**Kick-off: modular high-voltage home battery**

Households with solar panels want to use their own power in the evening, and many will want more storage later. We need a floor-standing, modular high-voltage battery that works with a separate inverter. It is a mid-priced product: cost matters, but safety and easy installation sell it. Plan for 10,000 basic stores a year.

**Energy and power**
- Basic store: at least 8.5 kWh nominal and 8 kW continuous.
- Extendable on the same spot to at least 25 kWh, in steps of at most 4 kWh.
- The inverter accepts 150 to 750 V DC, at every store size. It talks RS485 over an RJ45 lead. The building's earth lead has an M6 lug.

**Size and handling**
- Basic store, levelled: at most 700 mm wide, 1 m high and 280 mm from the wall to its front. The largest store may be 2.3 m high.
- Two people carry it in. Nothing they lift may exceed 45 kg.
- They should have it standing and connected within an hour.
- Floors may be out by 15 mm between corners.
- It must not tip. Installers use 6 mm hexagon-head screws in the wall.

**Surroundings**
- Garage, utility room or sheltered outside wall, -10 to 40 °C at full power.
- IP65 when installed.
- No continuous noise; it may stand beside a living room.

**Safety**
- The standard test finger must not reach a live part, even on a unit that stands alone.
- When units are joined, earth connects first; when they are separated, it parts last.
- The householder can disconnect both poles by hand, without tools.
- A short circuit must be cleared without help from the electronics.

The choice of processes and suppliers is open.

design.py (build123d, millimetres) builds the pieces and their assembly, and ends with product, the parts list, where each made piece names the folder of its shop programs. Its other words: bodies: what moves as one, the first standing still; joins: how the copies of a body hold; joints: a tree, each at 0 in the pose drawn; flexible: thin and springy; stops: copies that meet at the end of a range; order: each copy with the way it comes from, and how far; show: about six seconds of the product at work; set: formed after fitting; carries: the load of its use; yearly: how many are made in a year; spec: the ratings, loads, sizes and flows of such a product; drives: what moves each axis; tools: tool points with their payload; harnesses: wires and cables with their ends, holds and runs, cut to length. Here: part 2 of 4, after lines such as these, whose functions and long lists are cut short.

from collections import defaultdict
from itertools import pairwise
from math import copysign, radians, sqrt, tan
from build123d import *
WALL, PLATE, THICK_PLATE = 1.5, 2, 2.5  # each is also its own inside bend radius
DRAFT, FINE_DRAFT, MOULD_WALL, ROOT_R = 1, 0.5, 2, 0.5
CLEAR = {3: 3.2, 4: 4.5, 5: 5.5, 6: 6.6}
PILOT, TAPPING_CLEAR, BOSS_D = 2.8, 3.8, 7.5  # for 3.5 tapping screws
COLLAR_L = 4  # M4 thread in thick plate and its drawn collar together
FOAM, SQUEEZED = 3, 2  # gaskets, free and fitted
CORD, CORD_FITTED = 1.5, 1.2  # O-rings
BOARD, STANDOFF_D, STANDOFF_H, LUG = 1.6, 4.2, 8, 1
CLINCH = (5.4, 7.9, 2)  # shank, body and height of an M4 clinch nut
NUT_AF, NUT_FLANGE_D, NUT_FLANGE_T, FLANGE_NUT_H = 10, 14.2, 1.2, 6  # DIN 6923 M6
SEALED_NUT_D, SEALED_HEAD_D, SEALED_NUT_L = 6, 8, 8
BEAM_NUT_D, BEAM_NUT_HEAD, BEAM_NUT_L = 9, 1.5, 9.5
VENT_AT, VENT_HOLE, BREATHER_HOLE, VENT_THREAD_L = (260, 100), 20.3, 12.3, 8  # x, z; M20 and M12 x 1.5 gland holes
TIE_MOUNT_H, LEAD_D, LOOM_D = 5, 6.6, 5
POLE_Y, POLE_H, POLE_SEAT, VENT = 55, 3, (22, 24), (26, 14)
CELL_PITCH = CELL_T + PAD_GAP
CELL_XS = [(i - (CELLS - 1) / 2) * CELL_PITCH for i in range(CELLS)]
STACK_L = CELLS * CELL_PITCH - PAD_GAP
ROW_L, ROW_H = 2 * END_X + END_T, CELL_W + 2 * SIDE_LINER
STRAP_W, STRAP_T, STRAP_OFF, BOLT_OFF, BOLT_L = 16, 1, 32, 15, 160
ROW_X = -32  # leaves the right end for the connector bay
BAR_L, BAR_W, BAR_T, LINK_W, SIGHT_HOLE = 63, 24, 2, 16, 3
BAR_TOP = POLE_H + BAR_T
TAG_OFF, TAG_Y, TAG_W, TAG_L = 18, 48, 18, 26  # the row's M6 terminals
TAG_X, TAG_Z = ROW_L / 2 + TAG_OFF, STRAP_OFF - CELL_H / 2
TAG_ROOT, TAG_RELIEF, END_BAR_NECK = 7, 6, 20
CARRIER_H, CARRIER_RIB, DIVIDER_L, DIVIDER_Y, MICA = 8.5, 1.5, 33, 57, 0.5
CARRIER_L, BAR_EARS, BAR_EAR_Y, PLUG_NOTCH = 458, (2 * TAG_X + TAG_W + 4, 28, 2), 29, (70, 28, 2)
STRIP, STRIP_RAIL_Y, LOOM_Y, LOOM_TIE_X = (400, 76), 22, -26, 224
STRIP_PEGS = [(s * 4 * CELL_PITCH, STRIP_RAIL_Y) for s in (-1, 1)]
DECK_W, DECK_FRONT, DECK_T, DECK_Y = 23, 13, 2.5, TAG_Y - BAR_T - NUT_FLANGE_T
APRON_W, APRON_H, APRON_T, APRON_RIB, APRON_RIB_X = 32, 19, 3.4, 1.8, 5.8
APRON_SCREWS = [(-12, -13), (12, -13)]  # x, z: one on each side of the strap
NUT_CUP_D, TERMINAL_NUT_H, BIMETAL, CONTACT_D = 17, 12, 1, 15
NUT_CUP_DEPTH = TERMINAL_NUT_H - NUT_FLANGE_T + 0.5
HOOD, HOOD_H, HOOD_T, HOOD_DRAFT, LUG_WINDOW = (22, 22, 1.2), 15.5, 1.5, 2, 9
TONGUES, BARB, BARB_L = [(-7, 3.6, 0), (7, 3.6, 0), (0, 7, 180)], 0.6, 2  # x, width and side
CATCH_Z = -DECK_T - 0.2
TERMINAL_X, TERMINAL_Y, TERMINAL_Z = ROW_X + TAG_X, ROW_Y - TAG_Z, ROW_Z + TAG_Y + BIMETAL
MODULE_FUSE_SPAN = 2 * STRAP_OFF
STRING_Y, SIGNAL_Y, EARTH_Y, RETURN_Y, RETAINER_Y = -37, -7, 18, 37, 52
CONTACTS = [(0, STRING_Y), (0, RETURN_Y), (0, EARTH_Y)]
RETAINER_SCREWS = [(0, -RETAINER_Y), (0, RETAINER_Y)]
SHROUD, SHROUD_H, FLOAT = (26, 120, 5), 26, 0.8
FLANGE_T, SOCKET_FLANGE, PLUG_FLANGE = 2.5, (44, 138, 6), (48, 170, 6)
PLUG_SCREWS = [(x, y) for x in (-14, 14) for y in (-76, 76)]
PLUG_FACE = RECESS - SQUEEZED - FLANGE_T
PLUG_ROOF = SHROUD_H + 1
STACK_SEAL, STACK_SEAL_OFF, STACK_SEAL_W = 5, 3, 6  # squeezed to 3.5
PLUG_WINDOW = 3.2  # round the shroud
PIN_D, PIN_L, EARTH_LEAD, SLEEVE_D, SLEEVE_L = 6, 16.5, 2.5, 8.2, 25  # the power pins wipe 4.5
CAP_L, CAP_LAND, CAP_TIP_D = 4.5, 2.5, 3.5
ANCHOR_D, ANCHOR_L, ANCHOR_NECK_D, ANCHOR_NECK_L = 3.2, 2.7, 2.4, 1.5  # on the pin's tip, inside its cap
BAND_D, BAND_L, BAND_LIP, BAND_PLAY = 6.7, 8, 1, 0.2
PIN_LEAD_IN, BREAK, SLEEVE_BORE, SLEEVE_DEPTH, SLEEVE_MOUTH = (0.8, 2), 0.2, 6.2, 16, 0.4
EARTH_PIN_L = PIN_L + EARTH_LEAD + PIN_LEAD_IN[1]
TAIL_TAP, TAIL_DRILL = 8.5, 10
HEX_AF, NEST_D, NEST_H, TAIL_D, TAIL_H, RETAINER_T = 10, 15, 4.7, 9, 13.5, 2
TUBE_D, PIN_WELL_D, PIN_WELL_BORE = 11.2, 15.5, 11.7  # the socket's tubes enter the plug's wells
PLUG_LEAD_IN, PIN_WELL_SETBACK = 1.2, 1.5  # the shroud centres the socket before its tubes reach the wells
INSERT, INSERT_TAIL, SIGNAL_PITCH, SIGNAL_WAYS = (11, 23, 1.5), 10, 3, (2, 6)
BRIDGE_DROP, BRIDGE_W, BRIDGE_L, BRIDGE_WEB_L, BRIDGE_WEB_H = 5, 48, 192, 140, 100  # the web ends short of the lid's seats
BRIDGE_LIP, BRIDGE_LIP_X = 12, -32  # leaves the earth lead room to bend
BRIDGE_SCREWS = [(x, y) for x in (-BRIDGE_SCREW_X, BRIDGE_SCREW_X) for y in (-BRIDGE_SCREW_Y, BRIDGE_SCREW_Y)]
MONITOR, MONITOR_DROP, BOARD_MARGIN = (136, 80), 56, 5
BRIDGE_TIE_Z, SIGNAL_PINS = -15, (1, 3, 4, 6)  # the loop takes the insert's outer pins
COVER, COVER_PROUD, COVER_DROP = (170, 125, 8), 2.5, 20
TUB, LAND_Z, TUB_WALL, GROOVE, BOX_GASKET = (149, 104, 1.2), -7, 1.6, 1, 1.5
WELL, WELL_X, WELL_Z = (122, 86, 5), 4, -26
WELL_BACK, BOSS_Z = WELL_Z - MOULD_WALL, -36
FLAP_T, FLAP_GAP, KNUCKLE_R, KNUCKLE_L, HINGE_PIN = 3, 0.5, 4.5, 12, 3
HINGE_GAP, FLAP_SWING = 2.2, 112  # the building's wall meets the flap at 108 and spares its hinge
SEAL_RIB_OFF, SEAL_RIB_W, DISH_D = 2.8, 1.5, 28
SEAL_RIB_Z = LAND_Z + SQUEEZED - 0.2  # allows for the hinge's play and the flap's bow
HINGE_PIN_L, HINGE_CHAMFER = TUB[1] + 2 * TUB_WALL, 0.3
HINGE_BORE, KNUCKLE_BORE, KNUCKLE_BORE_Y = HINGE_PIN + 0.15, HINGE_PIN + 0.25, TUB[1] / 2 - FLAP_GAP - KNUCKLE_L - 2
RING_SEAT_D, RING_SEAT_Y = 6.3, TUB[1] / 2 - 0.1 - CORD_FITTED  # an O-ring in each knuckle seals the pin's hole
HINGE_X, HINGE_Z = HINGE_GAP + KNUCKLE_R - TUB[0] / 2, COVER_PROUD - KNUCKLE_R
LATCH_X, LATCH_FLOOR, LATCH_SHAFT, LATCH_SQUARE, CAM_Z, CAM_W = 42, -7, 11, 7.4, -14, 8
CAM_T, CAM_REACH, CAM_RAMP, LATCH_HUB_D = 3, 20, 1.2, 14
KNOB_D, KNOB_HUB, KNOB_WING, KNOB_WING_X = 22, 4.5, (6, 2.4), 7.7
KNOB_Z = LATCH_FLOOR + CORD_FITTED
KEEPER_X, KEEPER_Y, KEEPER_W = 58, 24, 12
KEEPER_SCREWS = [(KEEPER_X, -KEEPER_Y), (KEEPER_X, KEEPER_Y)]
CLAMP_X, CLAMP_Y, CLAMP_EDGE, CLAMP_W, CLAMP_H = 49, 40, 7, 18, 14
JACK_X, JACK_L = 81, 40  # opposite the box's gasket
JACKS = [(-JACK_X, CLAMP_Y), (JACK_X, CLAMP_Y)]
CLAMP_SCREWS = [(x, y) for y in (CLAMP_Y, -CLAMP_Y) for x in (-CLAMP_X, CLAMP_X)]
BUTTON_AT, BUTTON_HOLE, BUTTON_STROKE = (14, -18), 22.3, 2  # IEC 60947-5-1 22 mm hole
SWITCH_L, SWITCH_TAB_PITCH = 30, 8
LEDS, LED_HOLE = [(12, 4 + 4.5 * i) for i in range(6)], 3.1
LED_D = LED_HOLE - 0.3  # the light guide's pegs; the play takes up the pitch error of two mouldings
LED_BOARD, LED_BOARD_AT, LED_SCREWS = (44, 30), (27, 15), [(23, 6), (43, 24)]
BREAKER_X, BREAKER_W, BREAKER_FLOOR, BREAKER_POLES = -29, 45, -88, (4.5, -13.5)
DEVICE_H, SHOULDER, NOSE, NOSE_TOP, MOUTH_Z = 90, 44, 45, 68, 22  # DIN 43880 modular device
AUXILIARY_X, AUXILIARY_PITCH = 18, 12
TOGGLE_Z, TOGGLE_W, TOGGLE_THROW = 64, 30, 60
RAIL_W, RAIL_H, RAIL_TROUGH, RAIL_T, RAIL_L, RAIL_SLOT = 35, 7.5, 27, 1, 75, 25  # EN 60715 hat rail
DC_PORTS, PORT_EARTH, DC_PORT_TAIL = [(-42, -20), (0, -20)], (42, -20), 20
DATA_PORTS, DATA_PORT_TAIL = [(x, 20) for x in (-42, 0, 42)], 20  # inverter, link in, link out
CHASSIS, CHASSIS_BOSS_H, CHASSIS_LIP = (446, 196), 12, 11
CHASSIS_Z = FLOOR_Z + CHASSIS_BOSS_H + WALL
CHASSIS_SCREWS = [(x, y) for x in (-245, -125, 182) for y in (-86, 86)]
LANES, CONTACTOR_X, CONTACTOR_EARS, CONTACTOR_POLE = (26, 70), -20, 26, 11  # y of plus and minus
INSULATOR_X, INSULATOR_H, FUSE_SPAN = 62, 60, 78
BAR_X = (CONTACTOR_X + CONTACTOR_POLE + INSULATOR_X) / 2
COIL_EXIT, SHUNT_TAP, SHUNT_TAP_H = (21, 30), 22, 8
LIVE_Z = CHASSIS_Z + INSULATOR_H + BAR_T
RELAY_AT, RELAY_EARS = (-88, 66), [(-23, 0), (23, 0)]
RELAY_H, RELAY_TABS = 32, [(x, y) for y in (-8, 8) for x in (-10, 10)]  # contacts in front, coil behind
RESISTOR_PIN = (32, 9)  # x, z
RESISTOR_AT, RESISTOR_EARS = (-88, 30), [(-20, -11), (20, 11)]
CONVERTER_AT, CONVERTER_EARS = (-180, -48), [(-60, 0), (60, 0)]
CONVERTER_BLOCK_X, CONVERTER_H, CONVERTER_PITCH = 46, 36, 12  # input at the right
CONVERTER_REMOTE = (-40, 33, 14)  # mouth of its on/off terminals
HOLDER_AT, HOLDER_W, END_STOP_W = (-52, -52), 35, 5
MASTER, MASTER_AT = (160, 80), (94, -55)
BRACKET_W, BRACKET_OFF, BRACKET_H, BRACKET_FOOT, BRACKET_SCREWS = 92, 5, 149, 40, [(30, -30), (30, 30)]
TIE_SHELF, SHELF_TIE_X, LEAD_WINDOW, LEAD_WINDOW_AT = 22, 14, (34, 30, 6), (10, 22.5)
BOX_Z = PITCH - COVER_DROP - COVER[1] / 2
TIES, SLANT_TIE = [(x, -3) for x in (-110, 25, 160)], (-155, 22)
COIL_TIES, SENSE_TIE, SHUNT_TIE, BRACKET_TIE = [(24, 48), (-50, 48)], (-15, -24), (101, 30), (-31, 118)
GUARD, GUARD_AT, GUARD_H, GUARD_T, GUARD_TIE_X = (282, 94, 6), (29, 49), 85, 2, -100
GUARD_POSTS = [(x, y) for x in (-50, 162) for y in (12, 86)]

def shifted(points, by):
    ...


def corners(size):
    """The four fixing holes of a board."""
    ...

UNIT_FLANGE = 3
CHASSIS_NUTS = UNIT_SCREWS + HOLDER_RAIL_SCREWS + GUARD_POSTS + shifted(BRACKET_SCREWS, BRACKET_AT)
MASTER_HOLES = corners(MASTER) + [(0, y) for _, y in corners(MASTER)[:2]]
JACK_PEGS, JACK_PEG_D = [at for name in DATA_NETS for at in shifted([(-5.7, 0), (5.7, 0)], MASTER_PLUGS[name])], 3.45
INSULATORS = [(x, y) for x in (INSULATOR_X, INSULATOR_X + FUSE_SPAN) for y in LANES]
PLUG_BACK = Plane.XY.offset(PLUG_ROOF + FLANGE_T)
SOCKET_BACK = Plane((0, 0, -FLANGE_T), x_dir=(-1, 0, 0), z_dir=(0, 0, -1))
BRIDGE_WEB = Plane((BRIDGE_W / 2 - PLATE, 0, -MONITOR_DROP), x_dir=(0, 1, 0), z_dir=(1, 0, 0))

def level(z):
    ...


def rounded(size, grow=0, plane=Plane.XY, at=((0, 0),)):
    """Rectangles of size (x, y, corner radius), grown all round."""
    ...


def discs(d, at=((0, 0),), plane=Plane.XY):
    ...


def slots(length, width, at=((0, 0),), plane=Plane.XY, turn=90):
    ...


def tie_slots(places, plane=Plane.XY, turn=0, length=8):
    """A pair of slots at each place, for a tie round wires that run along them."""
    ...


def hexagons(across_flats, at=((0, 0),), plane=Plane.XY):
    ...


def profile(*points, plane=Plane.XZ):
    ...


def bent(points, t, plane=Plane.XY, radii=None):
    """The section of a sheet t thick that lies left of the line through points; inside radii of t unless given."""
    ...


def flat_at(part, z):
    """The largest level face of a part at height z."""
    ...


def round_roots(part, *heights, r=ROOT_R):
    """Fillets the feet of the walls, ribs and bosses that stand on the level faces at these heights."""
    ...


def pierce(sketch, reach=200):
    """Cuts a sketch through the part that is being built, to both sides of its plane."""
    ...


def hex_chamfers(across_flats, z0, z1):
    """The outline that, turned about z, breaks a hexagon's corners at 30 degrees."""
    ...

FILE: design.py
def make_minus_end_bar():
    """From the last cell's pole, past the end plate, to a tag that lies on the terminal's nut."""
    start, knee = CELL_XS[-1] - (BAR_L - CELL_PITCH) / 2, STACK_L / 2 - 2
    near, far, root = TAG_X - TAG_W / 2, TAG_X + TAG_W / 2, TAG_Y - TAG_ROOT
    low, high = POLE_Y - BAR_W / 2, POLE_Y + BAR_W / 2
    with BuildPart() as part:
        with BuildSketch(level(POLE_H)) as web:
            Polygon((start, low), (knee, low), (knee, root - END_BAR_NECK), (far, root - END_BAR_NECK), (far, root),
                    (near - TAG_RELIEF, root), (near - TAG_RELIEF, high), (start, high), align=None)
            fillet(web.vertices().sort_by_distance((far, root, 0))[1:], 2)
        extrude(amount=BAR_T)
        extrude(bent([(TAG_Y, -TAG_L), (TAG_Y, BAR_TOP), (root, BAR_TOP)], BAR_T, Plane.YZ.offset(TAG_X)), TAG_W / 2, both=True)
        pierce(discs(CLEAR[6], [(TAG_X, TAG_Z)], Plane.XZ))
        pierce(discs(SIGHT_HOLE, [(CELL_XS[-1], POLE_Y)]))
    return part.part


def make_plus_end_bar():
    with BuildPart() as part:
        add(make_minus_end_bar())
        mirror(about=Plane.YZ, mode=Mode.REPLACE)
    return part.part


def sensing_strip():
    """Eleven fused taps and two thermistors; the cells vent through its slots."""
    with BuildPart() as part:
        extrude(rounded((*STRIP, 1)), BOARD)
        pierce(slots(VENT[0] + 2, VENT[1] + 2, [(x, 0) for x in CELL_XS]))
        pierce(discs(3, STRIP_PEGS))
    return part.part


def make_rear_sensing_strip():
    """Its connector is at the row's minus end."""
    return sensing_strip()


def make_front_sensing_strip():
    """Its connector is at the row's plus end."""
    return sensing_strip()


def make_row_cover():
    """Guards the bars and turns vent gas along the row; notched for the sensing plug."""
    with BuildPart() as part:
        extrude(rounded((ROW_L, ROW_H, 3)), MICA)
        extrude(rounded(BAR_EARS, at=[(0, BAR_EAR_Y)]), MICA)
        pierce(rounded(PLUG_NOTCH, at=[(-ROW_L / 2, LOOM_Y), (ROW_L / 2, LOOM_Y)]))
    return part.part


def flat_link(span, holes):
    with BuildPart() as part:
        extrude(rounded((span + LINK_W + 2, LINK_W, 3)), BAR_T)
        for x, d in zip((-span / 2, span / 2), holes):
            pierce(discs(CLEAR[d], [(x, 0)]))
    return part.part


def make_row_link():
    return flat_link(2 * TERMINAL_Y, (6, 6))


def apron():
    """The terminal base's wall, twice as thick: its back half is cut off."""
    return extrude(rounded((APRON_W, 2 * APRON_T, 0), at=[(0, -TAG_OFF)]), -APRON_H, taper=FINE_DRAFT)


def make_terminal_base():
    """Screwed to the end plate astride a strap, it holds the terminal's nut, so that no torque reaches the cell's pole."""
    face, half, wide = APRON_T - TAG_OFF, DECK_W / 2, APRON_W / 2
    cup = -NUT_CUP_DEPTH - MOULD_WALL
    with BuildPart() as part:
        apron()
        extrude(discs(NUT_CUP_D), -APRON_H, taper=DRAFT)
        extrude(rounded((APRON_RIB, TAG_OFF - 3, 0), at=[(side * APRON_RIB_X, -TAG_OFF / 2) for side in (-1, 1)]), -APRON_H, taper=FINE_DRAFT)
        fillet(part.edges(Select.NEW).filter_by(lambda e: e.bounding_box().size.Z > DECK_T), ROOT_R + 0.1)  # where the ribs meet wall and cup
        pierce(profile((face - 1, -APRON_H), (-NUT_CUP_D / 2 - 1, cup), (DECK_FRONT, cup), (DECK_FRONT, -APRON_H), plane=Plane.YZ))
        with BuildSketch() as deck:
            side = [(wide - 1, face - 1), (half, face + wide - half), (half, DECK_FRONT)]
            Polygon(*side, *[(-x, y) for x, y in side[::-1]], align=None)
            fillet(deck.vertices().filter_by(lambda v: v.Y > face), 2)
        extrude(amount=-DECK_T)
        round_roots(part, -DECK_T)
        split(bisect_by=Plane.XZ.offset(TAG_OFF), keep=Keep.BOTTOM)
        pierce(rounded((STRAP_W, 2 * STRAP_T, 0), 0.2, at=[(0, -TAG_OFF)]))
        with BuildSketch() as pocket:
            RegularPolygon((NUT_AF + 0.3) / 2, 6, major_radius=False)
            fillet(pocket.vertices(), ROOT_R + 0.1)
        extrude(amount=-NUT_CUP_DEPTH, taper=FINE_DRAFT, mode=Mode.SUBTRACT)
        round_roots(part, -NUT_CUP_DEPTH)
        for x, width, turn in TONGUES:
            slot = rounded((width + 1.2, HOOD_T + BARB + 0.2, 0), at=[(x, (HOOD[1] - HOOD_T - BARB) / 2)])
            extrude(Rot(0, 0, turn) * slot, -DECK_T - ROOT_R, mode=Mode.SUBTRACT)
        extrude(discs(TAPPING_CLEAR, APRON_SCREWS, Plane.XZ.offset(TAG_OFF)), -APRON_T, mode=Mode.SUBTRACT)
    return part.part


def tongue(width):
    """Hangs from the terminal cover's wall; its barb catches under the deck."""
    outer, inner, tip = HOOD[1] / 2, HOOD[1] / 2 - HOOD_T, CATCH_Z - BARB_L
    with BuildPart() as part:
        section = profile((inner, 0), (inner, tip), (outer - BARB, tip), (outer + BARB, CATCH_Z - 0.5), (outer + BARB, CATCH_Z),
                          (outer, CATCH_Z), (outer, 0), plane=Plane.YZ)
        extrude(section, width / 2 + ROOT_R, both=True)
        round_roots(part, CATCH_Z, r=0.25)
        pierce(rounded((2, -2 * tip, ROOT_R), plane=Plane.XZ, at=[(side * (width / 2 + 1), tip) for side in (-1, 1)]))
    return part.part


def make_terminal_cover():
    """Snaps into the base's deck; bars, fuse and lugs leave by its ends and by the window in front."""
    ceiling = HOOD_H - HOOD_T
    with BuildPart() as part:
        extrude(rounded(HOOD), HOOD_H, taper=HOOD_DRAFT)
        fillet(flat_at(part, HOOD_H).edges(), ROOT_R)
        extrude(rounded((2 * HOOD[0], HOOD[1] - 2 * HOOD_T, 1)), ceiling, taper=HOOD_DRAFT, mode=Mode.SUBTRACT)
        extrude(rounded((LUG_WINDOW, HOOD[1], 1), at=[(0, HOOD[1] / 2)]), ceiling, taper=HOOD_DRAFT, mode=Mode.SUBTRACT)
        round_roots(part, ceiling)
        for x, width, turn in TONGUES:
            with Locations(Rot(0, 0, turn) * Pos(x, 0)):
                add(tongue(width))
    return part.part


def make_contactor_bar():
    """The auxiliary supply is tapped at its middle."""
    with BuildPart() as part:
        add(flat_link(2 * (INSULATOR_X - BAR_X), (5, 6)))
        pierce(discs(CLINCH[0]))
    return part.part


# ---------------------------------------------------------------- Stack connector

def contact_nests(part, back):
    """The back of either housing: a skirt, nests that keep the contacts from turning, and two screw bosses."""
    signal, rim, front = [(0, SIGNAL_Y)], back.offset(NEST_H), back.offset(-FLANGE_T)
    extrude(rounded(SHROUD, plane=back), NEST_H, taper=DRAFT)
    extrude(rounded(SHROUD, -1.6, rim), -NEST_H, taper=DRAFT, mode=Mode.SUBTRACT)
    extrude(discs(NEST_D, CONTACTS, back), NEST_H, taper=DRAFT)
    extrude(rounded(INSERT, 2.8, back, signal), NEST_H, taper=DRAFT)
    extrude(discs(BOSS_D, RETAINER_SCREWS, back), NEST_H, taper=DRAFT)
    extrude(discs(BOSS_D, RETAINER_SCREWS, front), -3, taper=DRAFT)
    round_roots(part, back.origin.Z, front.origin.Z)
    extrude(hexagons(HEX_AF + 0.25, CONTACTS, rim), -NEST_H, taper=FINE_DRAFT, mode=Mode.SUBTRACT)
    extrude(rounded(INSERT, 1.15, rim, signal), -NEST_H, taper=FINE_DRAFT, mode=Mode.SUBTRACT)
    extrude(rounded(INSERT, 0.1, back, signal), -FLANGE_T, mode=Mode.SUBTRACT)
    extrude(discs(PILOT, RETAINER_SCREWS, rim), -8.5, mode=Mode.SUBTRACT)


def make_socket_housing():
    """Floats on its bridge and stands up through the lid; the sleeves lie deep in narrow tubes."""
    tip = level(SHROUD_H)
    with BuildPart() as part:
        extrude(rounded(SOCKET_FLANGE), -FLANGE_T)
        extrude(rounded(SOCKET_FLANGE, -3, SOCKET_BACK), BRIDGE_DROP - FLANGE_T)
        extrude(rounded(SOCKET_FLANGE, -5, SOCKET_BACK), BRIDGE_DROP - FLANGE_T, mode=Mode.SUBTRACT)
        extrude(rounded(SHROUD), SHROUD_H, taper=FINE_DRAFT)
        chamfer(flat_at(part, SHROUD_H).edges(), 1)
        extrude(rounded(SHROUD, -MOULD_WALL, tip), -SHROUD_H, taper=FINE_DRAFT, mode=Mode.SUBTRACT)
        extrude(discs(TUBE_D, CONTACTS), SHROUD_H, taper=FINE_DRAFT)
        contact_nests(part, SOCKET_BACK)
        extrude(discs(SLEEVE_D + 0.7, CONTACTS, SOCKET_BACK), -SLEEVE_L - 1, taper=FINE_DRAFT, mode=Mode.SUBTRACT)
        round_roots(part, SLEEVE_L + 1 - FLANGE_T)
        with Locations(*[(x, y, SHROUD_H) for x, y in CONTACTS]):
            CounterSinkHole(PIN_D / 2 + 0.25, PIN_D / 2 + 1.25, depth=4, counter_sink_angle=90)
    return part.part


def make_plug_housing():
    """Screwed under the floor; each pin stands in a well too narrow for a finger."""
    mouth = PLUG_FACE + PIN_WELL_SETBACK
    with BuildPart() as part:
        extrude(rounded(PLUG_FLANGE, plane=level(PLUG_FACE)), FLANGE_T)
        extrude(rounded(SHROUD, PLUG_WINDOW - 0.5, level(PLUG_FACE + FLANGE_T)), PLUG_ROOF - PLUG_FACE, taper=DRAFT)
        round_roots(part, PLUG_FACE + FLANGE_T)
        extrude(rounded(SHROUD, 0.45, level(PLUG_FACE)), PLUG_ROOF - PLUG_FACE, taper=DRAFT, mode=Mode.SUBTRACT)
        chamfer(flat_at(part, PLUG_FACE).inner_wires()[0].edges(), PLUG_LEAD_IN)
        extrude(discs(PIN_WELL_D, CONTACTS, level(PLUG_ROOF)), mouth - PLUG_ROOF, taper=FINE_DRAFT)
        extrude(discs(PIN_WELL_BORE, CONTACTS, level(mouth)), PLUG_ROOF - mouth, taper=FINE_DRAFT, mode=Mode.SUBTRACT)
        with Locations(*[Plane((x, y, mouth), z_dir=(0, 0, -1)) for x, y in CONTACTS]):
            CounterSinkHole(PIN_D / 2, PIN_WELL_BORE / 2 + PLUG_LEAD_IN, depth=5, counter_sink_angle=90)
        contact_nests(part, PLUG_BACK)
        pierce(discs(PIN_D + 0.2, CONTACTS))
        pierce(discs(CLEAR[4], PLUG_SCREWS))
    return part.part


def contact_tail():
    """The hexagon that lies in the nest, and the M5 tail for the lug."""
    extrude(hexagons(HEX_AF), NEST_H)
    extrude(discs(TAIL_D), TAIL_H)
    extrude(discs(5, plane=level(TAIL_H)), -TAIL_TAP, mode=Mode.SUBTRACT)
    extrude(discs(4.2, plane=level(TAIL_H)), -TAIL_DRILL, mode=Mode.SUBTRACT)


def anchor(z):
    """The outline of the necked stub that hangs from height z."""
    r, neck = ANCHOR_D / 2, ANCHOR_NECK_D / 2
    return [(0, z - ANCHOR_L), (r - BREAK, z - ANCHOR_L), (r, z - ANCHOR_L + BREAK), (r, z - ANCHOR_NECK_L), (neck, z - ANCHOR_NECK_L), (neck, z)]


def make_power_pin():
    r = PIN_D / 2
    with BuildPart() as part:
        revolve(profile(*anchor(-PIN_L), (r - BREAK, -PIN_L), (r, BREAK - PIN_L), (r, 0), (0, 0)))
        contact_tail()
    return part.part


def make_pin_cap():
    """Moulded over the pin's stub, it leads the pin in and keeps a finger off it while a loose module is live (IP2XB)."""
    r = PIN_D / 2 - BREAK
    with BuildPart() as part:
        revolve(profile(*anchor(0), (r, 0), (r - 0.1, -CAP_LAND), (CAP_TIP_D / 2, -CAP_L), (0, -CAP_L)))
        fillet(flat_at(part, -CAP_L).edges(), 1)
    return part.part


def make_earth_pin():
    """Closes first and opens last."""
    r, (rise, run) = PIN_D / 2, PIN_LEAD_IN
    with BuildPart() as part:
        revolve(profile((0, -EARTH_PIN_L), (r - rise, -EARTH_PIN_L), (r, run - EARTH_PIN_L), (r, 0), (0, 0)))
        contact_tail()
    return part.part


def make_contact_sleeve():
    """A groove behind its mouth holds the sprung contact band."""
    bore, groove, lip = SLEEVE_BORE / 2, BAND_D / 2, BAND_LIP - SLEEVE_L
    bottom, end = SLEEVE_DEPTH - SLEEVE_L, lip + BAND_L + BAND_PLAY
    with BuildPart() as part:
        revolve(profile((0, 0), (0, bottom + bore / tan(radians(59))), (bore, bottom), (bore, end), (groove, end), (groove, lip), (bore, lip),
                        (bore, SLEEVE_MOUTH - SLEEVE_L), (bore + SLEEVE_MOUTH, -SLEEVE_L), (SLEEVE_D / 2, -SLEEVE_L), (SLEEVE_D / 2, 0)))
        contact_tail()
    return part.part


def make_contact_retainer():
    """Shuts the nests; on a socket it also reaches under the bridge."""
    with BuildPart() as part:
        extrude(rounded(SHROUD, 2.8), RETAINER_T)
        pierce(discs(TAIL_D + 0.3, CONTACTS))
        pierce(rounded(INSERT, -0.8, at=[(0, SIGNAL_Y)]))
        pierce(discs(TAPPING_CLEAR, RETAINER_SCREWS))
    return part.part


def make_plug_gasket():
    with BuildPart() as part:
        extrude(rounded(PLUG_FLANGE), FOAM)
        pierce(rounded(SHROUD, PLUG_WINDOW))
        pierce(discs(SEALED_HEAD_D + 0.4, PLUG_SCREWS))
    return part.part


def make_socket_gasket():
    with BuildPart() as part:
        extrude(rounded(SOCKET_FLANGE), FOAM)
        pierce(rounded(SHROUD, 2 * FLOAT))
    return part.part


def make_stack_seal():
    """Stuck under the plug; the tier's weight presses it on the lid below."""
    with BuildPart() as part:
        extrude(rounded(SHROUD, STACK_SEAL_OFF + STACK_SEAL_W), STACK_SEAL)
        pierce(rounded(SHROUD, STACK_SEAL_OFF))
    return part.part


def make_socket_bridge():
    """Spans the bay on two ledges; its long web carries the monitor board."""
    x = BRIDGE_W / 2
    with BuildPart() as part:
        extrude(bent([(x, -BRIDGE_WEB_H), (x, 0), (BRIDGE_LIP_X, 0), (BRIDGE_LIP_X, -BRIDGE_LIP)], PLATE, Plane.XZ), BRIDGE_WEB_L / 2, both=True)
        extrude(rounded((BRIDGE_W - 5 * PLATE, BRIDGE_L, 3)), -PLATE)
        pierce(rounded(SHROUD, FLOAT))
        pierce(discs(CLEAR[4], BRIDGE_SCREWS))
        pierce(discs(STANDOFF_D, corners(MONITOR), BRIDGE_WEB), 5)
        pierce(tie_slots([(SIGNAL_Y, BRIDGE_TIE_Z)], BRIDGE_WEB, 90), 5)
    return part.part


def bare_board(size, holes, d):
    with BuildPart() as part:
        extrude(rounded((*size, 2)), BOARD)
        pierce(discs(d, holes))
    return part.part


def make_monitor_board():
    return bare_board(MONITOR, corners(MONITOR), CLEAR[3])


# ---------------------------------------------------------------- Switch box and flap

def make_switch_box():
    """A rim on the skin, a tub for the flap and a well for the controls."""
    well, floor, back = [(WELL_X, 0)], level(WELL_Z), level(WELL_BACK)
    with BuildPart() as part:
        extrude(rounded(COVER), COVER_PROUD)
        fillet(flat_at(part, COVER_PROUD).edges(), 1.5)
        extrude(rounded(COVER, -TUB_WALL), GROOVE, mode=Mode.SUBTRACT)  # gasket groove
        extrude(rounded(TUB, TUB_WALL, level(GROOVE)), LAND_Z - MOULD_WALL - GROOVE, taper=DRAFT)
        fillet(flat_at(part, LAND_Z - MOULD_WALL).edges(), TUB_WALL)
        extrude(rounded(WELL, MOULD_WALL, level(LAND_Z), well), WELL_BACK - LAND_Z, taper=DRAFT)
        extrude(rounded(TUB, 0, level(COVER_PROUD)), LAND_Z - COVER_PROUD, taper=DRAFT, mode=Mode.SUBTRACT)
        extrude(rounded(WELL, 0, level(LAND_Z), well), WELL_Z - LAND_Z, taper=DRAFT, mode=Mode.SUBTRACT)
        extrude(discs(BOSS_D, KEEPER_SCREWS, floor), CAM_Z - WELL_Z, taper=DRAFT)
        extrude(discs(BOSS_D, CLAMP_SCREWS + LED_SCREWS, back), BOSS_Z - WELL_BACK, taper=DRAFT)
        round_roots(part, LAND_Z, LAND_Z - MOULD_WALL, WELL_Z, WELL_BACK)
        round_roots(part, GROOVE, r=0.4)
        extrude(discs(PILOT, KEEPER_SCREWS, level(CAM_Z)), WELL_Z - CAM_Z, taper=FINE_DRAFT, mode=Mode.SUBTRACT)
        extrude(discs(PILOT, CLAMP_SCREWS + LED_SCREWS, level(BOSS_Z)), 8.6, mode=Mode.SUBTRACT)
        pierce(rounded((BREAKER_W, NOSE, 0), 0.5, at=[(BREAKER_X, 0)]))  # DIN 43880 window, 46 high
        pierce(discs(BUTTON_HOLE, [BUTTON_AT]))
        pierce(discs(LED_HOLE, LEDS))
        pierce(discs(HINGE_BORE, [(HINGE_X, HINGE_Z)], Plane.XZ))
    return part.part


def make_box_gasket():
    with BuildPart() as part:
        extrude(rounded(COVER, -TUB_WALL - ROOT_R), BOX_GASKET)
        pierce(rounded(TUB, TUB_WALL + ROOT_R))
    return part.part


def make_box_clamp():
    """An angle across the box's back; a jack screw at each end bears on the inside of the skin"""
    edge, back = CLAMP_Y - CLAMP_EDGE, BOSS_Z - PLATE
    with BuildPart() as part:
        section = bent([(edge, back), (edge + CLAMP_W, back), (edge + CLAMP_W, back + CLAMP_H)], PLATE, Plane.YZ)
        extrude(section, JACK_X + CLAMP_EDGE, both=True)
        pierce(discs(TAPPING_CLEAR, CLAMP_SCREWS[:2]))
        pierce(discs(CLINCH[0], JACKS))
    return part.part


def make_flap():
    """Smoked, so that the lamps shine through; a rib presses the seal, and the latch lies in a dish"""
    half, latch, back, seal = TUB[1] / 2 - FLAP_GAP, [(LATCH_X, 0)], COVER_PROUD - FLAP_T, SEAL_RIB_Z
    setback = HINGE_GAP - FLAP_GAP
    with BuildPart() as drafted:  # the three edges that aren't round
        extrude(rounded((TUB[0] + 10, *TUB[1:]), -FLAP_GAP, level(HINGE_Z), [(-5, 0)]), 6, both=True, taper=DRAFT)
    with BuildPart() as part:
        with BuildSketch(Plane.XZ):
            with Locations((HINGE_X, HINGE_Z)):
                Circle(KNUCKLE_R)
                Rectangle(TUB[0], KNUCKLE_R, align=Align.MIN)
        extrude(amount=half + 1, both=True)
        add(drafted.part, mode=Mode.INTERSECT)
        extrude(rounded((TUB[0], 2 * (half - KNUCKLE_L), 0), plane=level(HINGE_Z)), -KNUCKLE_R, taper=-DRAFT, mode=Mode.SUBTRACT)
        with BuildSketch(level(back)) as hollow:  # behind the face, round the knuckles
            add(rounded((TUB[0] - setback, TUB[1], 4), -FLAP_GAP - MOULD_WALL, at=[(setback / 2, 0)]))
            with Locations((HINGE_X, -half), (HINGE_X, half)):
                Rectangle(2 * KNUCKLE_R, 2 * KNUCKLE_L, mode=Mode.SUBTRACT)
            fillet(hollow.vertices().filter_by(lambda v: v.X < HINGE_X or (v.X < 0 and abs(v.Y) > half - KNUCKLE_L)), 1.2)
        extrude(amount=HINGE_Z - back, mode=Mode.SUBTRACT)
        extrude(rounded(WELL, SEAL_RIB_OFF + SEAL_RIB_W, level(back), [(WELL_X, 0)]), seal - back, taper=DRAFT)
        extrude(rounded(WELL, SEAL_RIB_OFF, level(seal), [(WELL_X, 0)]), back - seal, taper=DRAFT, mode=Mode.SUBTRACT)
        extrude(discs(DISH_D + 2 * MOULD_WALL, latch), LATCH_FLOOR - MOULD_WALL, taper=3)
        extrude(discs(DISH_D, latch, level(COVER_PROUD)), LATCH_FLOOR - COVER_PROUD, taper=3, mode=Mode.SUBTRACT)
        extrude(discs(LATCH_HUB_D + 4, latch, level(LATCH_FLOOR)), CAM_Z - CAM_T - LATCH_FLOOR, taper=DRAFT)
        round_roots(part, back, LATCH_FLOOR, LATCH_FLOOR - MOULD_WALL, r=0.8)
        with BuildSketch(level(CAM_Z)):  # the cam's quarter turn, between two stops
            with Locations(*latch):
                Circle(LATCH_HUB_D / 2 + ROOT_R)
            with Locations((LATCH_X - CAM_W / 2, -CAM_W / 2)):
                Rectangle(20, 20, align=Align.MIN)
        extrude(amount=-CAM_T, mode=Mode.SUBTRACT)
        fillet(flat_at(part, CAM_Z).edges().sort_by(Axis.X)[0], ROOT_R)
        extrude(discs(LATCH_SHAFT + 0.1, latch, level(CAM_Z)), LATCH_FLOOR - CAM_Z, taper=FINE_DRAFT, mode=Mode.SUBTRACT)
        pierce(discs(KNUCKLE_BORE + 0.15, [(HINGE_X, HINGE_Z)], Plane.XZ), KNUCKLE_BORE_Y)  # the pin runs free between the knuckles
        for side in (-1, 1):  # bores and ring seats widen outward
            for d, y in ((KNUCKLE_BORE, KNUCKLE_BORE_Y), (RING_SEAT_D, RING_SEAT_Y)):
                extrude(discs(d, plane=Plane((HINGE_X, side * y, HINGE_Z), z_dir=(0, side, 0))), 20, taper=-FINE_DRAFT, mode=Mode.SUBTRACT)
    return part.part


def make_hinge_pin():
    """Runs through both knuckles and the box's walls; the edges of the skin's cut-out keep it in"""
    with BuildPart() as part:
        extrude(discs(HINGE_PIN), HINGE_PIN_L / 2, both=True)
        chamfer(part.edges().filter_by(GeomType.CIRCLE), HINGE_CHAMFER)
    return part.part


def make_flap_seal():
    with BuildPart() as part:
        extrude(rounded(WELL, 6.5), FOAM)
        pierce(rounded(WELL, 0.5))
    return part.part


def make_latch_knob():
    with BuildPart() as part:
        extrude(discs(KNOB_D), MOULD_WALL)
        extrude(discs(LATCH_HUB_D, plane=level(MOULD_WALL)), KNOB_HUB - MOULD_WALL, taper=DRAFT)
        wings = slots(*KNOB_WING, [(-KNOB_WING_X, 0), (KNOB_WING_X, 0)], level(MOULD_WALL), turn=0)
        extrude(wings, COVER_PROUD - 0.3 - KNOB_Z - MOULD_WALL, taper=DRAFT)
        round_roots(part, MOULD_WALL)
        extrude(rounded((LATCH_SQUARE, LATCH_SQUARE, 0.6), 0.1), KNOB_HUB, taper=FINE_DRAFT, mode=Mode.SUBTRACT)
    return part.part


def make_latch_cam():
    """Tongue, shaft and the square for the knob; a ramp leads the tongue under the keeper"""
    shoulder = KNOB_Z - CAM_Z
    with BuildPart() as part:
        extrude(slots(CAM_REACH + CAM_W / 2, CAM_W, [((CAM_REACH - CAM_W / 2) / 2, 0)], turn=0), -CAM_T)
        ramp = profile((-CAM_W / 2, 0), (-CAM_W / 2, -CAM_RAMP), (0, 0), plane=Plane.YZ.offset(LATCH_HUB_D / 2 + MOULD_WALL))
        extrude(ramp, CAM_REACH, dir=(1, 0, 0), mode=Mode.SUBTRACT)
        extrude(discs(LATCH_HUB_D), -CAM_T)
        extrude(discs(LATCH_SHAFT - 0.2), shoulder, taper=FINE_DRAFT)
        extrude(rounded((LATCH_SQUARE, LATCH_SQUARE, 0.6), plane=level(shoulder)), KNOB_HUB - 0.3, taper=FINE_DRAFT)
        extrude(discs(PILOT, plane=level(shoulder + KNOB_HUB)), -13.5, taper=FINE_DRAFT, mode=Mode.SUBTRACT)
    return part.part


def make_latch_keeper():
    with BuildPart() as part:
        extrude(rounded((KEEPER_W, 2 * KEEPER_Y + KEEPER_W, 2)), THICK_PLATE)
        pierce(discs(TAPPING_CLEAR, [(0, -KEEPER_Y), (0, KEEPER_Y)]))
    return part.part


def make_light_guide():
    """Six clear pegs on a strip that is glued behind the well"""
    middle = [(LEDS[0][0], (LEDS[0][1] + LEDS[-1][1]) / 2)]
    with BuildPart() as part:
        extrude(rounded((9, 31, 2), at=middle), -MOULD_WALL)
        extrude(discs(LED_D, LEDS), MOULD_WALL + 0.5, taper=DRAFT)
        extrude(discs(LED_D, LEDS, level(-MOULD_WALL)), -4, taper=DRAFT)
    return part.part


def make_led_board():
    return bare_board(LED_BOARD, [(x - LED_BOARD_AT[0], y - LED_BOARD_AT[1]) for x, y in LED_SCREWS], TAPPING_CLEAR)


# ---------------------------------------------------------------- Inside the control unit

def make_chassis():
    y = CHASSIS[1] / 2
    with BuildPart() as part:
        extrude(bent([(y, -CHASSIS_LIP), (y, 0), (-y, 0), (-y, -CHASSIS_LIP)], WALL, Plane.YZ.offset(ROW_X)), CHASSIS[0] / 2, both=True)
        pierce(discs(CLINCH[0], CHASSIS_NUTS))
        pierce(discs(CLEAR[4], CHASSIS_SCREWS))
        pierce(discs(CLEAR[6], INSULATORS))
        pierce(discs(STANDOFF_D, shifted(MASTER_HOLES, MASTER_AT)))
        pierce(tie_slots([*TIES, *COIL_TIES, SENSE_TIE]))
        pierce(tie_slots([SHUNT_TIE], turn=90))
        pierce(tie_slots([SLANT_TIE], turn=-45))
    return part.part


def make_breaker_bracket():
    """Carries the breaker's rail; the output leads pass its window, the input leads are tied to its top."""
    tapped = [(y, BOX_Z - CHASSIS_Z) for y in (-RAIL_SLOT, RAIL_SLOT)]
    with BuildPart() as part:
        section = bent([(TIE_SHELF, BRACKET_H), (0, BRACKET_H), (0, 0), (BRACKET_FOOT, 0)], THICK_PLATE, Plane.XZ.offset(-BRACKET_OFF))
        extrude(section, BRACKET_W / 2, both=True)
        extrude(discs(4 + THICK_PLATE, tapped, Plane.YZ), COLLAR_L)
        pierce(discs(4, tapped, Plane.YZ))
        pierce(rounded(LEAD_WINDOW, plane=Plane.YZ, at=[LEAD_WINDOW_AT]))
        pierce(discs(CLEAR[4], BRACKET_SCREWS))
        pierce(tie_slots([(SHELF_TIE_X, -pole) for pole in BREAKER_POLES], level(BRACKET_H)), 5)
        pierce(tie_slots([BRACKET_TIE], Plane.YZ, 90), 5)
    return part.part


def make_touch_guard():
    """Covers contactors, bars, fuse and shunt, which stay live with the breaker off; the breaker leads are tied under it."""
    with BuildPart() as part:
        extrude(rounded(GUARD, at=[GUARD_AT]), GUARD_T)
        pierce(discs(CLEAR[4], GUARD_POSTS))
        pierce(tie_slots([(GUARD_TIE_X, y) for y in LANES]))
    return part.part


def make_master_board():
    with BuildPart() as part:
        add(bare_board(MASTER, MASTER_HOLES, CLEAR[3]))
        pierce(discs(JACK_PEG_D, JACK_PEGS))
    return part.part


# ---------------------------------------------------------------- Bought units
# Vents, ports and the start switch come with a seal under the flange, which is drawn as part of it

def make_rail():
    inner, lip = RAIL_TROUGH / 2, RAIL_H - RAIL_T
    with BuildPart() as part:
        hat = bent([(-RAIL_W / 2, lip), (-inner, lip), (-inner, 0), (inner, 0), (inner, lip), (RAIL_W / 2, lip)], RAIL_T, Plane.YZ, [0.8] * 4)
        extrude(hat, RAIL_L / 2, both=True)
        pierce(slots(15, 5.3, [(x, 0) for x in (-RAIL_SLOT, 0, RAIL_SLOT)], turn=0))
    return part.part


def rail_body(width, end, *top):
    """z = 0 lies on the rail's lips; a hook above and a sprung catch below reach behind them. top: half of the outline."""
    recess = RAIL_W / 2 + 0.1
    side = profile((-end, -5), (1.5 - recess, -5), (1.5 - recess, -1.1), (-recess, -1.1), (-recess, 0), (recess, 0), (recess, -1.1),
                   (recess - 2.5, -1.1), (recess - 2.5, -5), (end, -5), *top, *[(-y, z) for y, z in top[::-1]], plane=Plane.YZ)
    extrude(side, width / 2, both=True)


def make_end_stop():
    with BuildPart() as part:
        rail_body(END_STOP_W, 23, (23, 14), (12, 27))
    return part.part


def modular_device(width, poles):
    end, nose = DEVICE_H / 2, NOSE / 2
    with BuildPart() as part:
        rail_body(width, end, (end, SHOULDER), (nose, SHOULDER), (nose, NOSE_TOP))
        with Locations(*[(x, y, MOUTH_Z) for x in poles for y in (-end, end)]):
            Box(9, 8, 9, mode=Mode.SUBTRACT)
        extrude(discs(7, [(x, y) for x in poles for y in (11 - end, end - 11)], level(SHOULDER)), -6, mode=Mode.SUBTRACT)
    return part.part


def toggle_section(angles, play=0):
    with BuildSketch(Plane((sum(BREAKER_POLES) / 2, 0, TOGGLE_Z), x_dir=(0, 1, 0), z_dir=(1, 0, 0))) as section:
        Circle(7 + play)
        for angle in angles:
            with Locations(Rot(0, 0, angle)):
                Rectangle(5, 17, align=(Align.CENTER, Align.MIN))
    return section.sketch


def make_breaker():
    """Two poles, and a half-width block with an auxiliary contact at each end."""
    with BuildPart() as part:
        add(modular_device(BREAKER_W, BREAKER_POLES))
        with Locations((sum(BREAKER_POLES) / 2, 0, NOSE_TOP)):
            Box(TOGGLE_W + 4, 24, 6)
        with Locations(*[(AUXILIARY_X, end * DEVICE_H / 2, MOUTH_Z + side * AUXILIARY_PITCH / 2) for end in (-1, 1) for side in (-1, 1)]):
            Box(4, 8, 4, mode=Mode.SUBTRACT)
        throw = toggle_section([TOGGLE_THROW * k / 4 for k in range(-2, 3)], 0.05)
        extrude(throw, TOGGLE_W / 2 + 0.1, both=True, mode=Mode.SUBTRACT)
    return part.part

def make_breaker_toggle():
    """Up is on."""
    with BuildPart() as part:
        extrude(toggle_section([-TOGGLE_THROW / 2]), TOGGLE_W / 2, both=True)
    return part.part


def make_fuse_holder():
    poles = (-HOLDER_W / 4, HOLDER_W / 4)
    with BuildPart() as part:
        add(modular_device(HOLDER_W, poles))
        with Locations(*[(x, 14, NOSE_TOP) for x in poles]):
            Box(14, 8, 8)  # grips of the fuse carriers
    return part.part


def make_contactor():
    ears, poles = [(-CONTACTOR_EARS, 0), (CONTACTOR_EARS, 0)], [(-CONTACTOR_POLE, 0), (CONTACTOR_POLE, 0)]
    top = LIVE_Z - CHASSIS_Z
    with BuildPart() as part:
        extrude(slots(2 * CONTACTOR_EARS + 12, 14, turn=0), UNIT_FLANGE)
        extrude(discs(39), top - 3)
        extrude(discs(11, poles), top)
        extrude(rounded((2, 34, 0.5)), top + 10)  # barrier between the poles
        extrude(slots(9, 5, [(0, COIL_EXIT[1])], Plane.YZ, turn=0), COIL_EXIT[0])  # grommet of the coil's leads
        extrude(discs(5, poles, level(top)), -9, mode=Mode.SUBTRACT)
        pierce(discs(CLEAR[4], ears))
    return part.part


def make_insulator():
    with BuildPart() as part:
        revolve(profile((0, 0), (13, 0), (13, 8), (9, 14), (9, INSULATOR_H), (0, INSULATOR_H)))
        extrude(hexagons(24, plane=level(22)), 12)
        extrude(discs(6), 14, mode=Mode.SUBTRACT)
        extrude(discs(6, plane=level(INSULATOR_H)), -14, mode=Mode.SUBTRACT)
    return part.part


def make_guard_post():
    with BuildPart() as part:
        extrude(hexagons(8), GUARD_H)
        extrude(discs(4), -6)
        extrude(discs(4, plane=level(GUARD_H)), -10, mode=Mode.SUBTRACT)
    return part.part


def bolted_fuse(span, d, length):
    with BuildPart() as part:
        add(flat_link(span, (6, 6)))
        extrude(discs(d - 1, [(0, BAR_T / 2)], Plane.YZ), length / 2 - 1, both=True)
        for side in (-1, 1):
            extrude(discs(d, [(0, BAR_T / 2)], Plane.YZ.offset(side * (length / 2 - 4))), 4, both=True)  # end caps
    return part.part


def make_main_fuse():
    return bolted_fuse(FUSE_SPAN, 27, 54)


def make_module_fuse():
    return bolted_fuse(MODULE_FUSE_SPAN, 21, 40)


def make_shunt():
    taps = [(-SHUNT_TAP, 0), (SHUNT_TAP, 0)]
    with BuildPart() as part:
        add(flat_link(FUSE_SPAN, (6, 6)))
        extrude(rounded((10, LINK_W, 0.5), at=taps), SHUNT_TAP_H)
        extrude(discs(3, taps), SHUNT_TAP_H + LUG)  # sensing screws
        extrude(discs(6, taps, level(SHUNT_TAP_H + LUG)), 2)
    return part.part


def make_precharge_relay():
    with BuildPart() as part:
        extrude(rounded((56, 14, 4)), UNIT_FLANGE)
        extrude(rounded((34, 30, 2)), RELAY_H)
        with Locations(*[(x, y, RELAY_H + 4) for x, y in RELAY_TABS]):
            Box(6.3, 0.8, 8)  # DIN 46244 tabs
        pierce(discs(CLEAR[4], RELAY_EARS))
    return part.part


def make_precharge_resistor():
    with BuildPart() as part:
        extrude(rounded((50, 13, 0.5)), 16)
        extrude(rounded((10, 12, 2), at=[(x, y * 10 / 11) for x, y in RESISTOR_EARS]), UNIT_FLANGE)
        extrude(discs(2, [(0, RESISTOR_PIN[1])], Plane.YZ), RESISTOR_PIN[0], both=True)
        pierce(discs(CLEAR[4], RESISTOR_EARS))
    return part.part


def make_converter():
    blocks = [(-CONVERTER_BLOCK_X, 0), (CONVERTER_BLOCK_X, 0)]
    with BuildPart() as part:
        extrude(rounded((130, 24, 3)), UNIT_FLANGE)
        extrude(rounded((108, 60, 3)), 26)
        extrude(rounded((10, 22, 0.5), at=blocks), CONVERTER_H)  # push-in terminal blocks
        mouths = [(x, side * CONVERTER_PITCH / 2) for x, _ in blocks for side in (-1, 1)]
        extrude(discs(4, mouths, level(CONVERTER_H)), -4, mode=Mode.SUBTRACT)
        remote = Plane(CONVERTER_REMOTE, x_dir=(1, 0, 0), z_dir=(0, 1, 0))
        extrude(rounded((22, 10, 0.5), plane=remote), -5)
        extrude(discs(4, [(side * CONVERTER_PITCH / 2, 0) for side in (-1, 1)], remote), -4, mode=Mode.SUBTRACT)
        pierce(discs(CLEAR[4], CONVERTER_EARS))
    return part.part


def make_start_switch():
    with BuildPart() as part:
        revolve(profile((0, -SWITCH_L), (9, -SWITCH_L), (9, -14), (11, -14), (11, 0), (13, 0), (13, 1), (12, 2), (8, 2), (8, -6), (0, -6)))
        with Locations(*[(side * SWITCH_TAB_PITCH / 2, 0, -SWITCH_L - 3) for side in (-1, 1)]):
            Box(2.8, 0.5, 6)  # DIN 46244 tabs
    return part.part


def make_start_button():
    with BuildPart() as part:
        revolve(profile((0, BUTTON_STROKE - 6), (7.95, BUTTON_STROKE - 6), (7.95, 3.5), (7.4, 4), (0, 4)))
    return part.part


def make_dc_port():
    with BuildPart() as part:
        revolve(profile((3, -DC_PORT_TAIL), (6.5, -DC_PORT_TAIL), (6.5, -16), (10, -16), (10, 0), (14, 0), (14, 3), (9, 3), (9, 22),
                        (5.5, 22), (5.5, 4), (3, 4), (3, 15), (0, 15), (0, 13 - DC_PORT_TAIL), (3, 13 - DC_PORT_TAIL)))
    return part.part


def make_data_port():
    """An RJ45 coupler, IEC 60603-7, with its sealing cap on."""
    with BuildPart() as part:
        revolve(profile((0, -DATA_PORT_TAIL), (10, -DATA_PORT_TAIL), (10, 0), (14, 0), (14, 3), (11, 3), (11, 4), (13, 4), (13, 16), (12, 17), (0, 17)))
        extrude(rounded((11.9, 6.9, 0), plane=level(-DATA_PORT_TAIL)), 14, mode=Mode.SUBTRACT)
        extrude(rounded((6.1, 4, 0), plane=level(-DATA_PORT_TAIL), at=[(0, 4)]), 14, mode=Mode.SUBTRACT)  # for the latch
        extrude(profile((-3.5, 0.5 - DATA_PORT_TAIL), (-2.6, 1 - DATA_PORT_TAIL), (-3.5, 12 - DATA_PORT_TAIL), plane=Plane.YZ), 4, both=True)  # contact comb
    return part.part


def vent(d, height):
    """A threaded body under a cap, with six outlets round it."""
    bore, r, cap = d / 2 - 3, d / 2, 0.7 * d
    with BuildPart() as part:
        revolve(profile((bore, -VENT_THREAD_L), (r, -VENT_THREAD_L), (r, 0), (cap, 0), (cap, height - 1.5), (cap - 1.5, height),
                        (0, height), (0, height - 1.5), (bore, height - 1.5)))
        with Locations((0, 0, height / 2)):
            with PolarLocations(cap, 6):
                Box(2 * (cap - bore + 1), 0.8 * bore, height - 4, mode=Mode.SUBTRACT)
    return part.part


def make_breather():
    return vent(12, 6.5)


def make_vent_valve():
    """Breathes through its membrane, and lifts against a spring if a cell vents."""
    return vent(20, 8)


def make_contact_band():
    """Ten louvres whose waist is 0.3 smaller than the pin."""
    rim, waist, t = BAND_D / 2, PIN_D / 2 - 0.15, 0.15
    with BuildPart() as part:
        revolve(profile((rim, 0), (rim, 1), (waist + t, BAND_L / 2), (rim, BAND_L - 1), (rim, BAND_L),
                        (rim - t, BAND_L), (rim - t, BAND_L - 1), (waist, BAND_L / 2), (rim - t, 1), (rim - t, 0)))
        with Locations((0, 0, BAND_L / 2)):
            with PolarLocations(rim, 10):
                Box(2, 0.5, BAND_L - 1.8, mode=Mode.SUBTRACT)
    return part.part


def make_tie_mount():
    with BuildPart() as part:
        extrude(rounded((19, 19, 2)), 1.5)
        extrude(rounded((11, 6, 1)), TIE_MOUNT_H)
        with Locations((0, 0, 2.5)):
            Box(5.5, 10, 2, mode=Mode.SUBTRACT)
    return part.part


def make_grommet():
    """Keeps the output leads off the edges of the breaker bracket's window."""
    with BuildPart() as part:
        extrude(rounded(LEAD_WINDOW), THICK_PLATE)
        for z in (-1.5, THICK_PLATE):
            extrude(rounded(LEAD_WINDOW, 2.5, level(z)), 1.5)
        pierce(rounded(LEAD_WINDOW, -1.5))
    return part.part


def make_extinguisher():
    with BuildPart() as part:
        extrude(rounded((110, 40, 5)), -10)
    return part.part


def signal_insert(length):
    extrude(rounded(INSERT, 1), NEST_H)
    extrude(rounded(INSERT, -1), INSERT_TAIL)
    extrude(rounded(INSERT), -length)


def make_signal_plug():
    with BuildPart() as part:
        signal_insert(13.5)
        extrude(rounded(INSERT, -1.3, level(-13.5)), 6, mode=Mode.SUBTRACT)
        with Locations((0, 0, -10)):
            with GridLocations(SIGNAL_PITCH, SIGNAL_PITCH, *SIGNAL_WAYS):
                Box(0.64, 0.64, 6)  # they part before the power pins do
    return part.part


def make_signal_socket():
    with BuildPart() as part:
        signal_insert(12)
        extrude(rounded(INSERT, -1.5), -22.5)
        with Locations((0, 0, -22.5)):
            with GridLocations(SIGNAL_PITCH, SIGNAL_PITCH, *SIGNAL_WAYS):
                Box(1.2, 1.2, 14, mode=Mode.SUBTRACT)
    return part.part


# ---------------------------------------------------------------- Standard parts

def shank(d, length):
    return [(0, -length), (0.39 * d, -length), (d / 2, 0.12 * d - length)]


def button_screw(d, length):
    """ISO 7380"""
    head, height, key = {4: (7.6, 2.2, 2.5), 5: (9.5, 2.75, 3), 6: (10.5, 3.3, 4)}[d]
    with BuildPart() as part:
        with BuildSketch(Plane.XZ):
            with BuildLine():
                Polyline((0.38 * d, height), (0, height), *shank(d, length), (d / 2, 0), (head / 2, 0), (head / 2, 0.15 * height))
                RadiusArc((0.38 * d, height), (head / 2, 0.15 * height), head / 2)
            make_face()
        revolve()
        extrude(hexagons(key, plane=level(height)), -0.6 * height, mode=Mode.SUBTRACT)
    return part.part


def pan_screw(d, length, head, height, pointed=False):
    """ISO 7045, or a tapping screw if pointed"""
    tip = [(0, -length), (0.1 * d, -length), (d / 2, 0.8 * d - length)] if pointed else shank(d, length)
    with BuildPart() as part:
        revolve(profile(*tip, (d / 2, 0), (head / 2, 0), (head / 2, height), (0, height)))
        fillet(flat_at(part, height).edges(), height / 2)
        with Locations((0, 0, height)):
            Box(head / 2, d / 5, height, mode=Mode.SUBTRACT)
            Box(d / 5, head / 2, height, mode=Mode.SUBTRACT)
    return part.part


def make_top_screw():
    """ISO 10642 M4 x 10"""
    with BuildPart() as part:
        revolve(profile(*shank(4, 10), (2, -2.48), (4.48, 0), (0, 0)))
        extrude(hexagons(2.5), -1.8, mode=Mode.SUBTRACT)
    return part.part


def flange_head(height=FLANGE_NUT_H):
    """Of an M6 nut or bolt, with the hexagon and flange of DIN 6923 and 6921"""
    extrude(hexagons(NUT_AF), height)
    revolve(hex_chamfers(NUT_AF, 0, height), mode=Mode.INTERSECT)
    extrude(discs(NUT_FLANGE_D), NUT_FLANGE_T)


def make_row_bolt():
    with BuildPart() as part:
        flange_head()
        revolve(profile(*shank(6, BOLT_L), (3, 0), (0, 0)))
    return part.part


def flange_nut(height):
    with BuildPart() as part:
        flange_head(height)
        pierce(discs(6))
    return part.part


def terminal_screw(d, length):
    """A socket head with a captive conical washer, DIN 6900-5"""
    washer, head = d + 0.5, 0.85 * d
    with BuildPart() as part:
        revolve(profile(*shank(d, length), (d / 2, 0), (washer, 0), (washer, 1), (head, 1.4), (head, d - 0.4), (head - 0.4, d), (0, d)))
        extrude(hexagons(d - 1, plane=level(d)), -d / 2, mode=Mode.SUBTRACT)
    return part.part


def nut(d, across_flats, height):
    with BuildPart() as part:
        extrude(hexagons(across_flats), height)
        revolve(hex_chamfers(across_flats, 0, height), mode=Mode.INTERSECT)
        pierce(discs(d))
    return part.part


def turned(*points):
    with BuildPart() as part:
        revolve(profile(*points))
    return part.part


def ring(bore, d, height):
    return turned((bore / 2, 0), (d / 2, 0), (d / 2, height), (bore / 2, height))


def stud(d, length):
    return turned((0, 0), (d / 2, 0), (d / 2, length - 0.11 * d), (0.39 * d, length), (0, length))


def make_sealed_nut():
    """A blind nut, welded tight round its head, which is the gasket's stop."""
    r, head, end = SEALED_NUT_D / 2, SEALED_HEAD_D / 2, -SEALED_NUT_L
    return turned((0, end), (r, end), (r, 0), (head, 0), (head, SQUEEZED), (2, SQUEEZED), (2, end + 1), (0, end + 1))


def make_beam_nut():
    r = BEAM_NUT_D / 2
    return turned((3, -BEAM_NUT_L), (r, -BEAM_NUT_L), (r, 0), (6.5, 0), (6.5, BEAM_NUT_HEAD), (3, BEAM_NUT_HEAD))


def cable_lug(d, size):
    """As crimped, with its barrel along x"""
    reach, barrel, length = size
    with BuildPart() as part:
        extrude(discs(min(2 * d, 11)), LUG)
        extrude(rounded((reach - 2, barrel - 1, 0.5), at=[(reach / 2 - 1, 0)]), LUG)
        extrude(discs(barrel, [(0, barrel / 2 + 0.1)], Plane.YZ.offset(reach)), -length)
        pierce(discs(d + 0.4))
    return part.part


def make_clinch_nut():
    stem, body, height = CLINCH
    return turned((2, -0.9), (stem / 2, -0.9), (stem / 2, 0), (body / 2, 0), (body / 2, height), (2, height))


def o_ring(bore):
    """As sold; it is stretched by 7 % onto its shaft."""
    with BuildPart() as part:
        Torus((bore + CORD) / 2, CORD / 2)
    return part.part


# ---------------------------------------------------------------- Where each copy goes, in the order of assembly

UP, DOWN, RIGHT, LEFT, BACK, FRONT = (0, 0, 1), (0, 0, -1), (1, 0, 0), (-1, 0, 0), (0, 1, 0), (0, -1, 0)
OVER, OUT = Rot(0, 180, 0), (0, 0, 250)  # turned face down; lifted clear of a housing
OFF_BACK, OFF_SIDE = [(0, 0, 60), (0, OUT[2], 0)], [(0, 0, -70), (0, OUT[2], 0)]  # off a wall, then out at the top
PLACES, BODIES, JOINS, JOINTS, STOPS, HARNESSES = defaultdict(list), defaultdict(list), [], [], [], []


def spots(points, z=0, turn=Rot()):
    return [Pos(x, y, z) * turn for x, y in points]
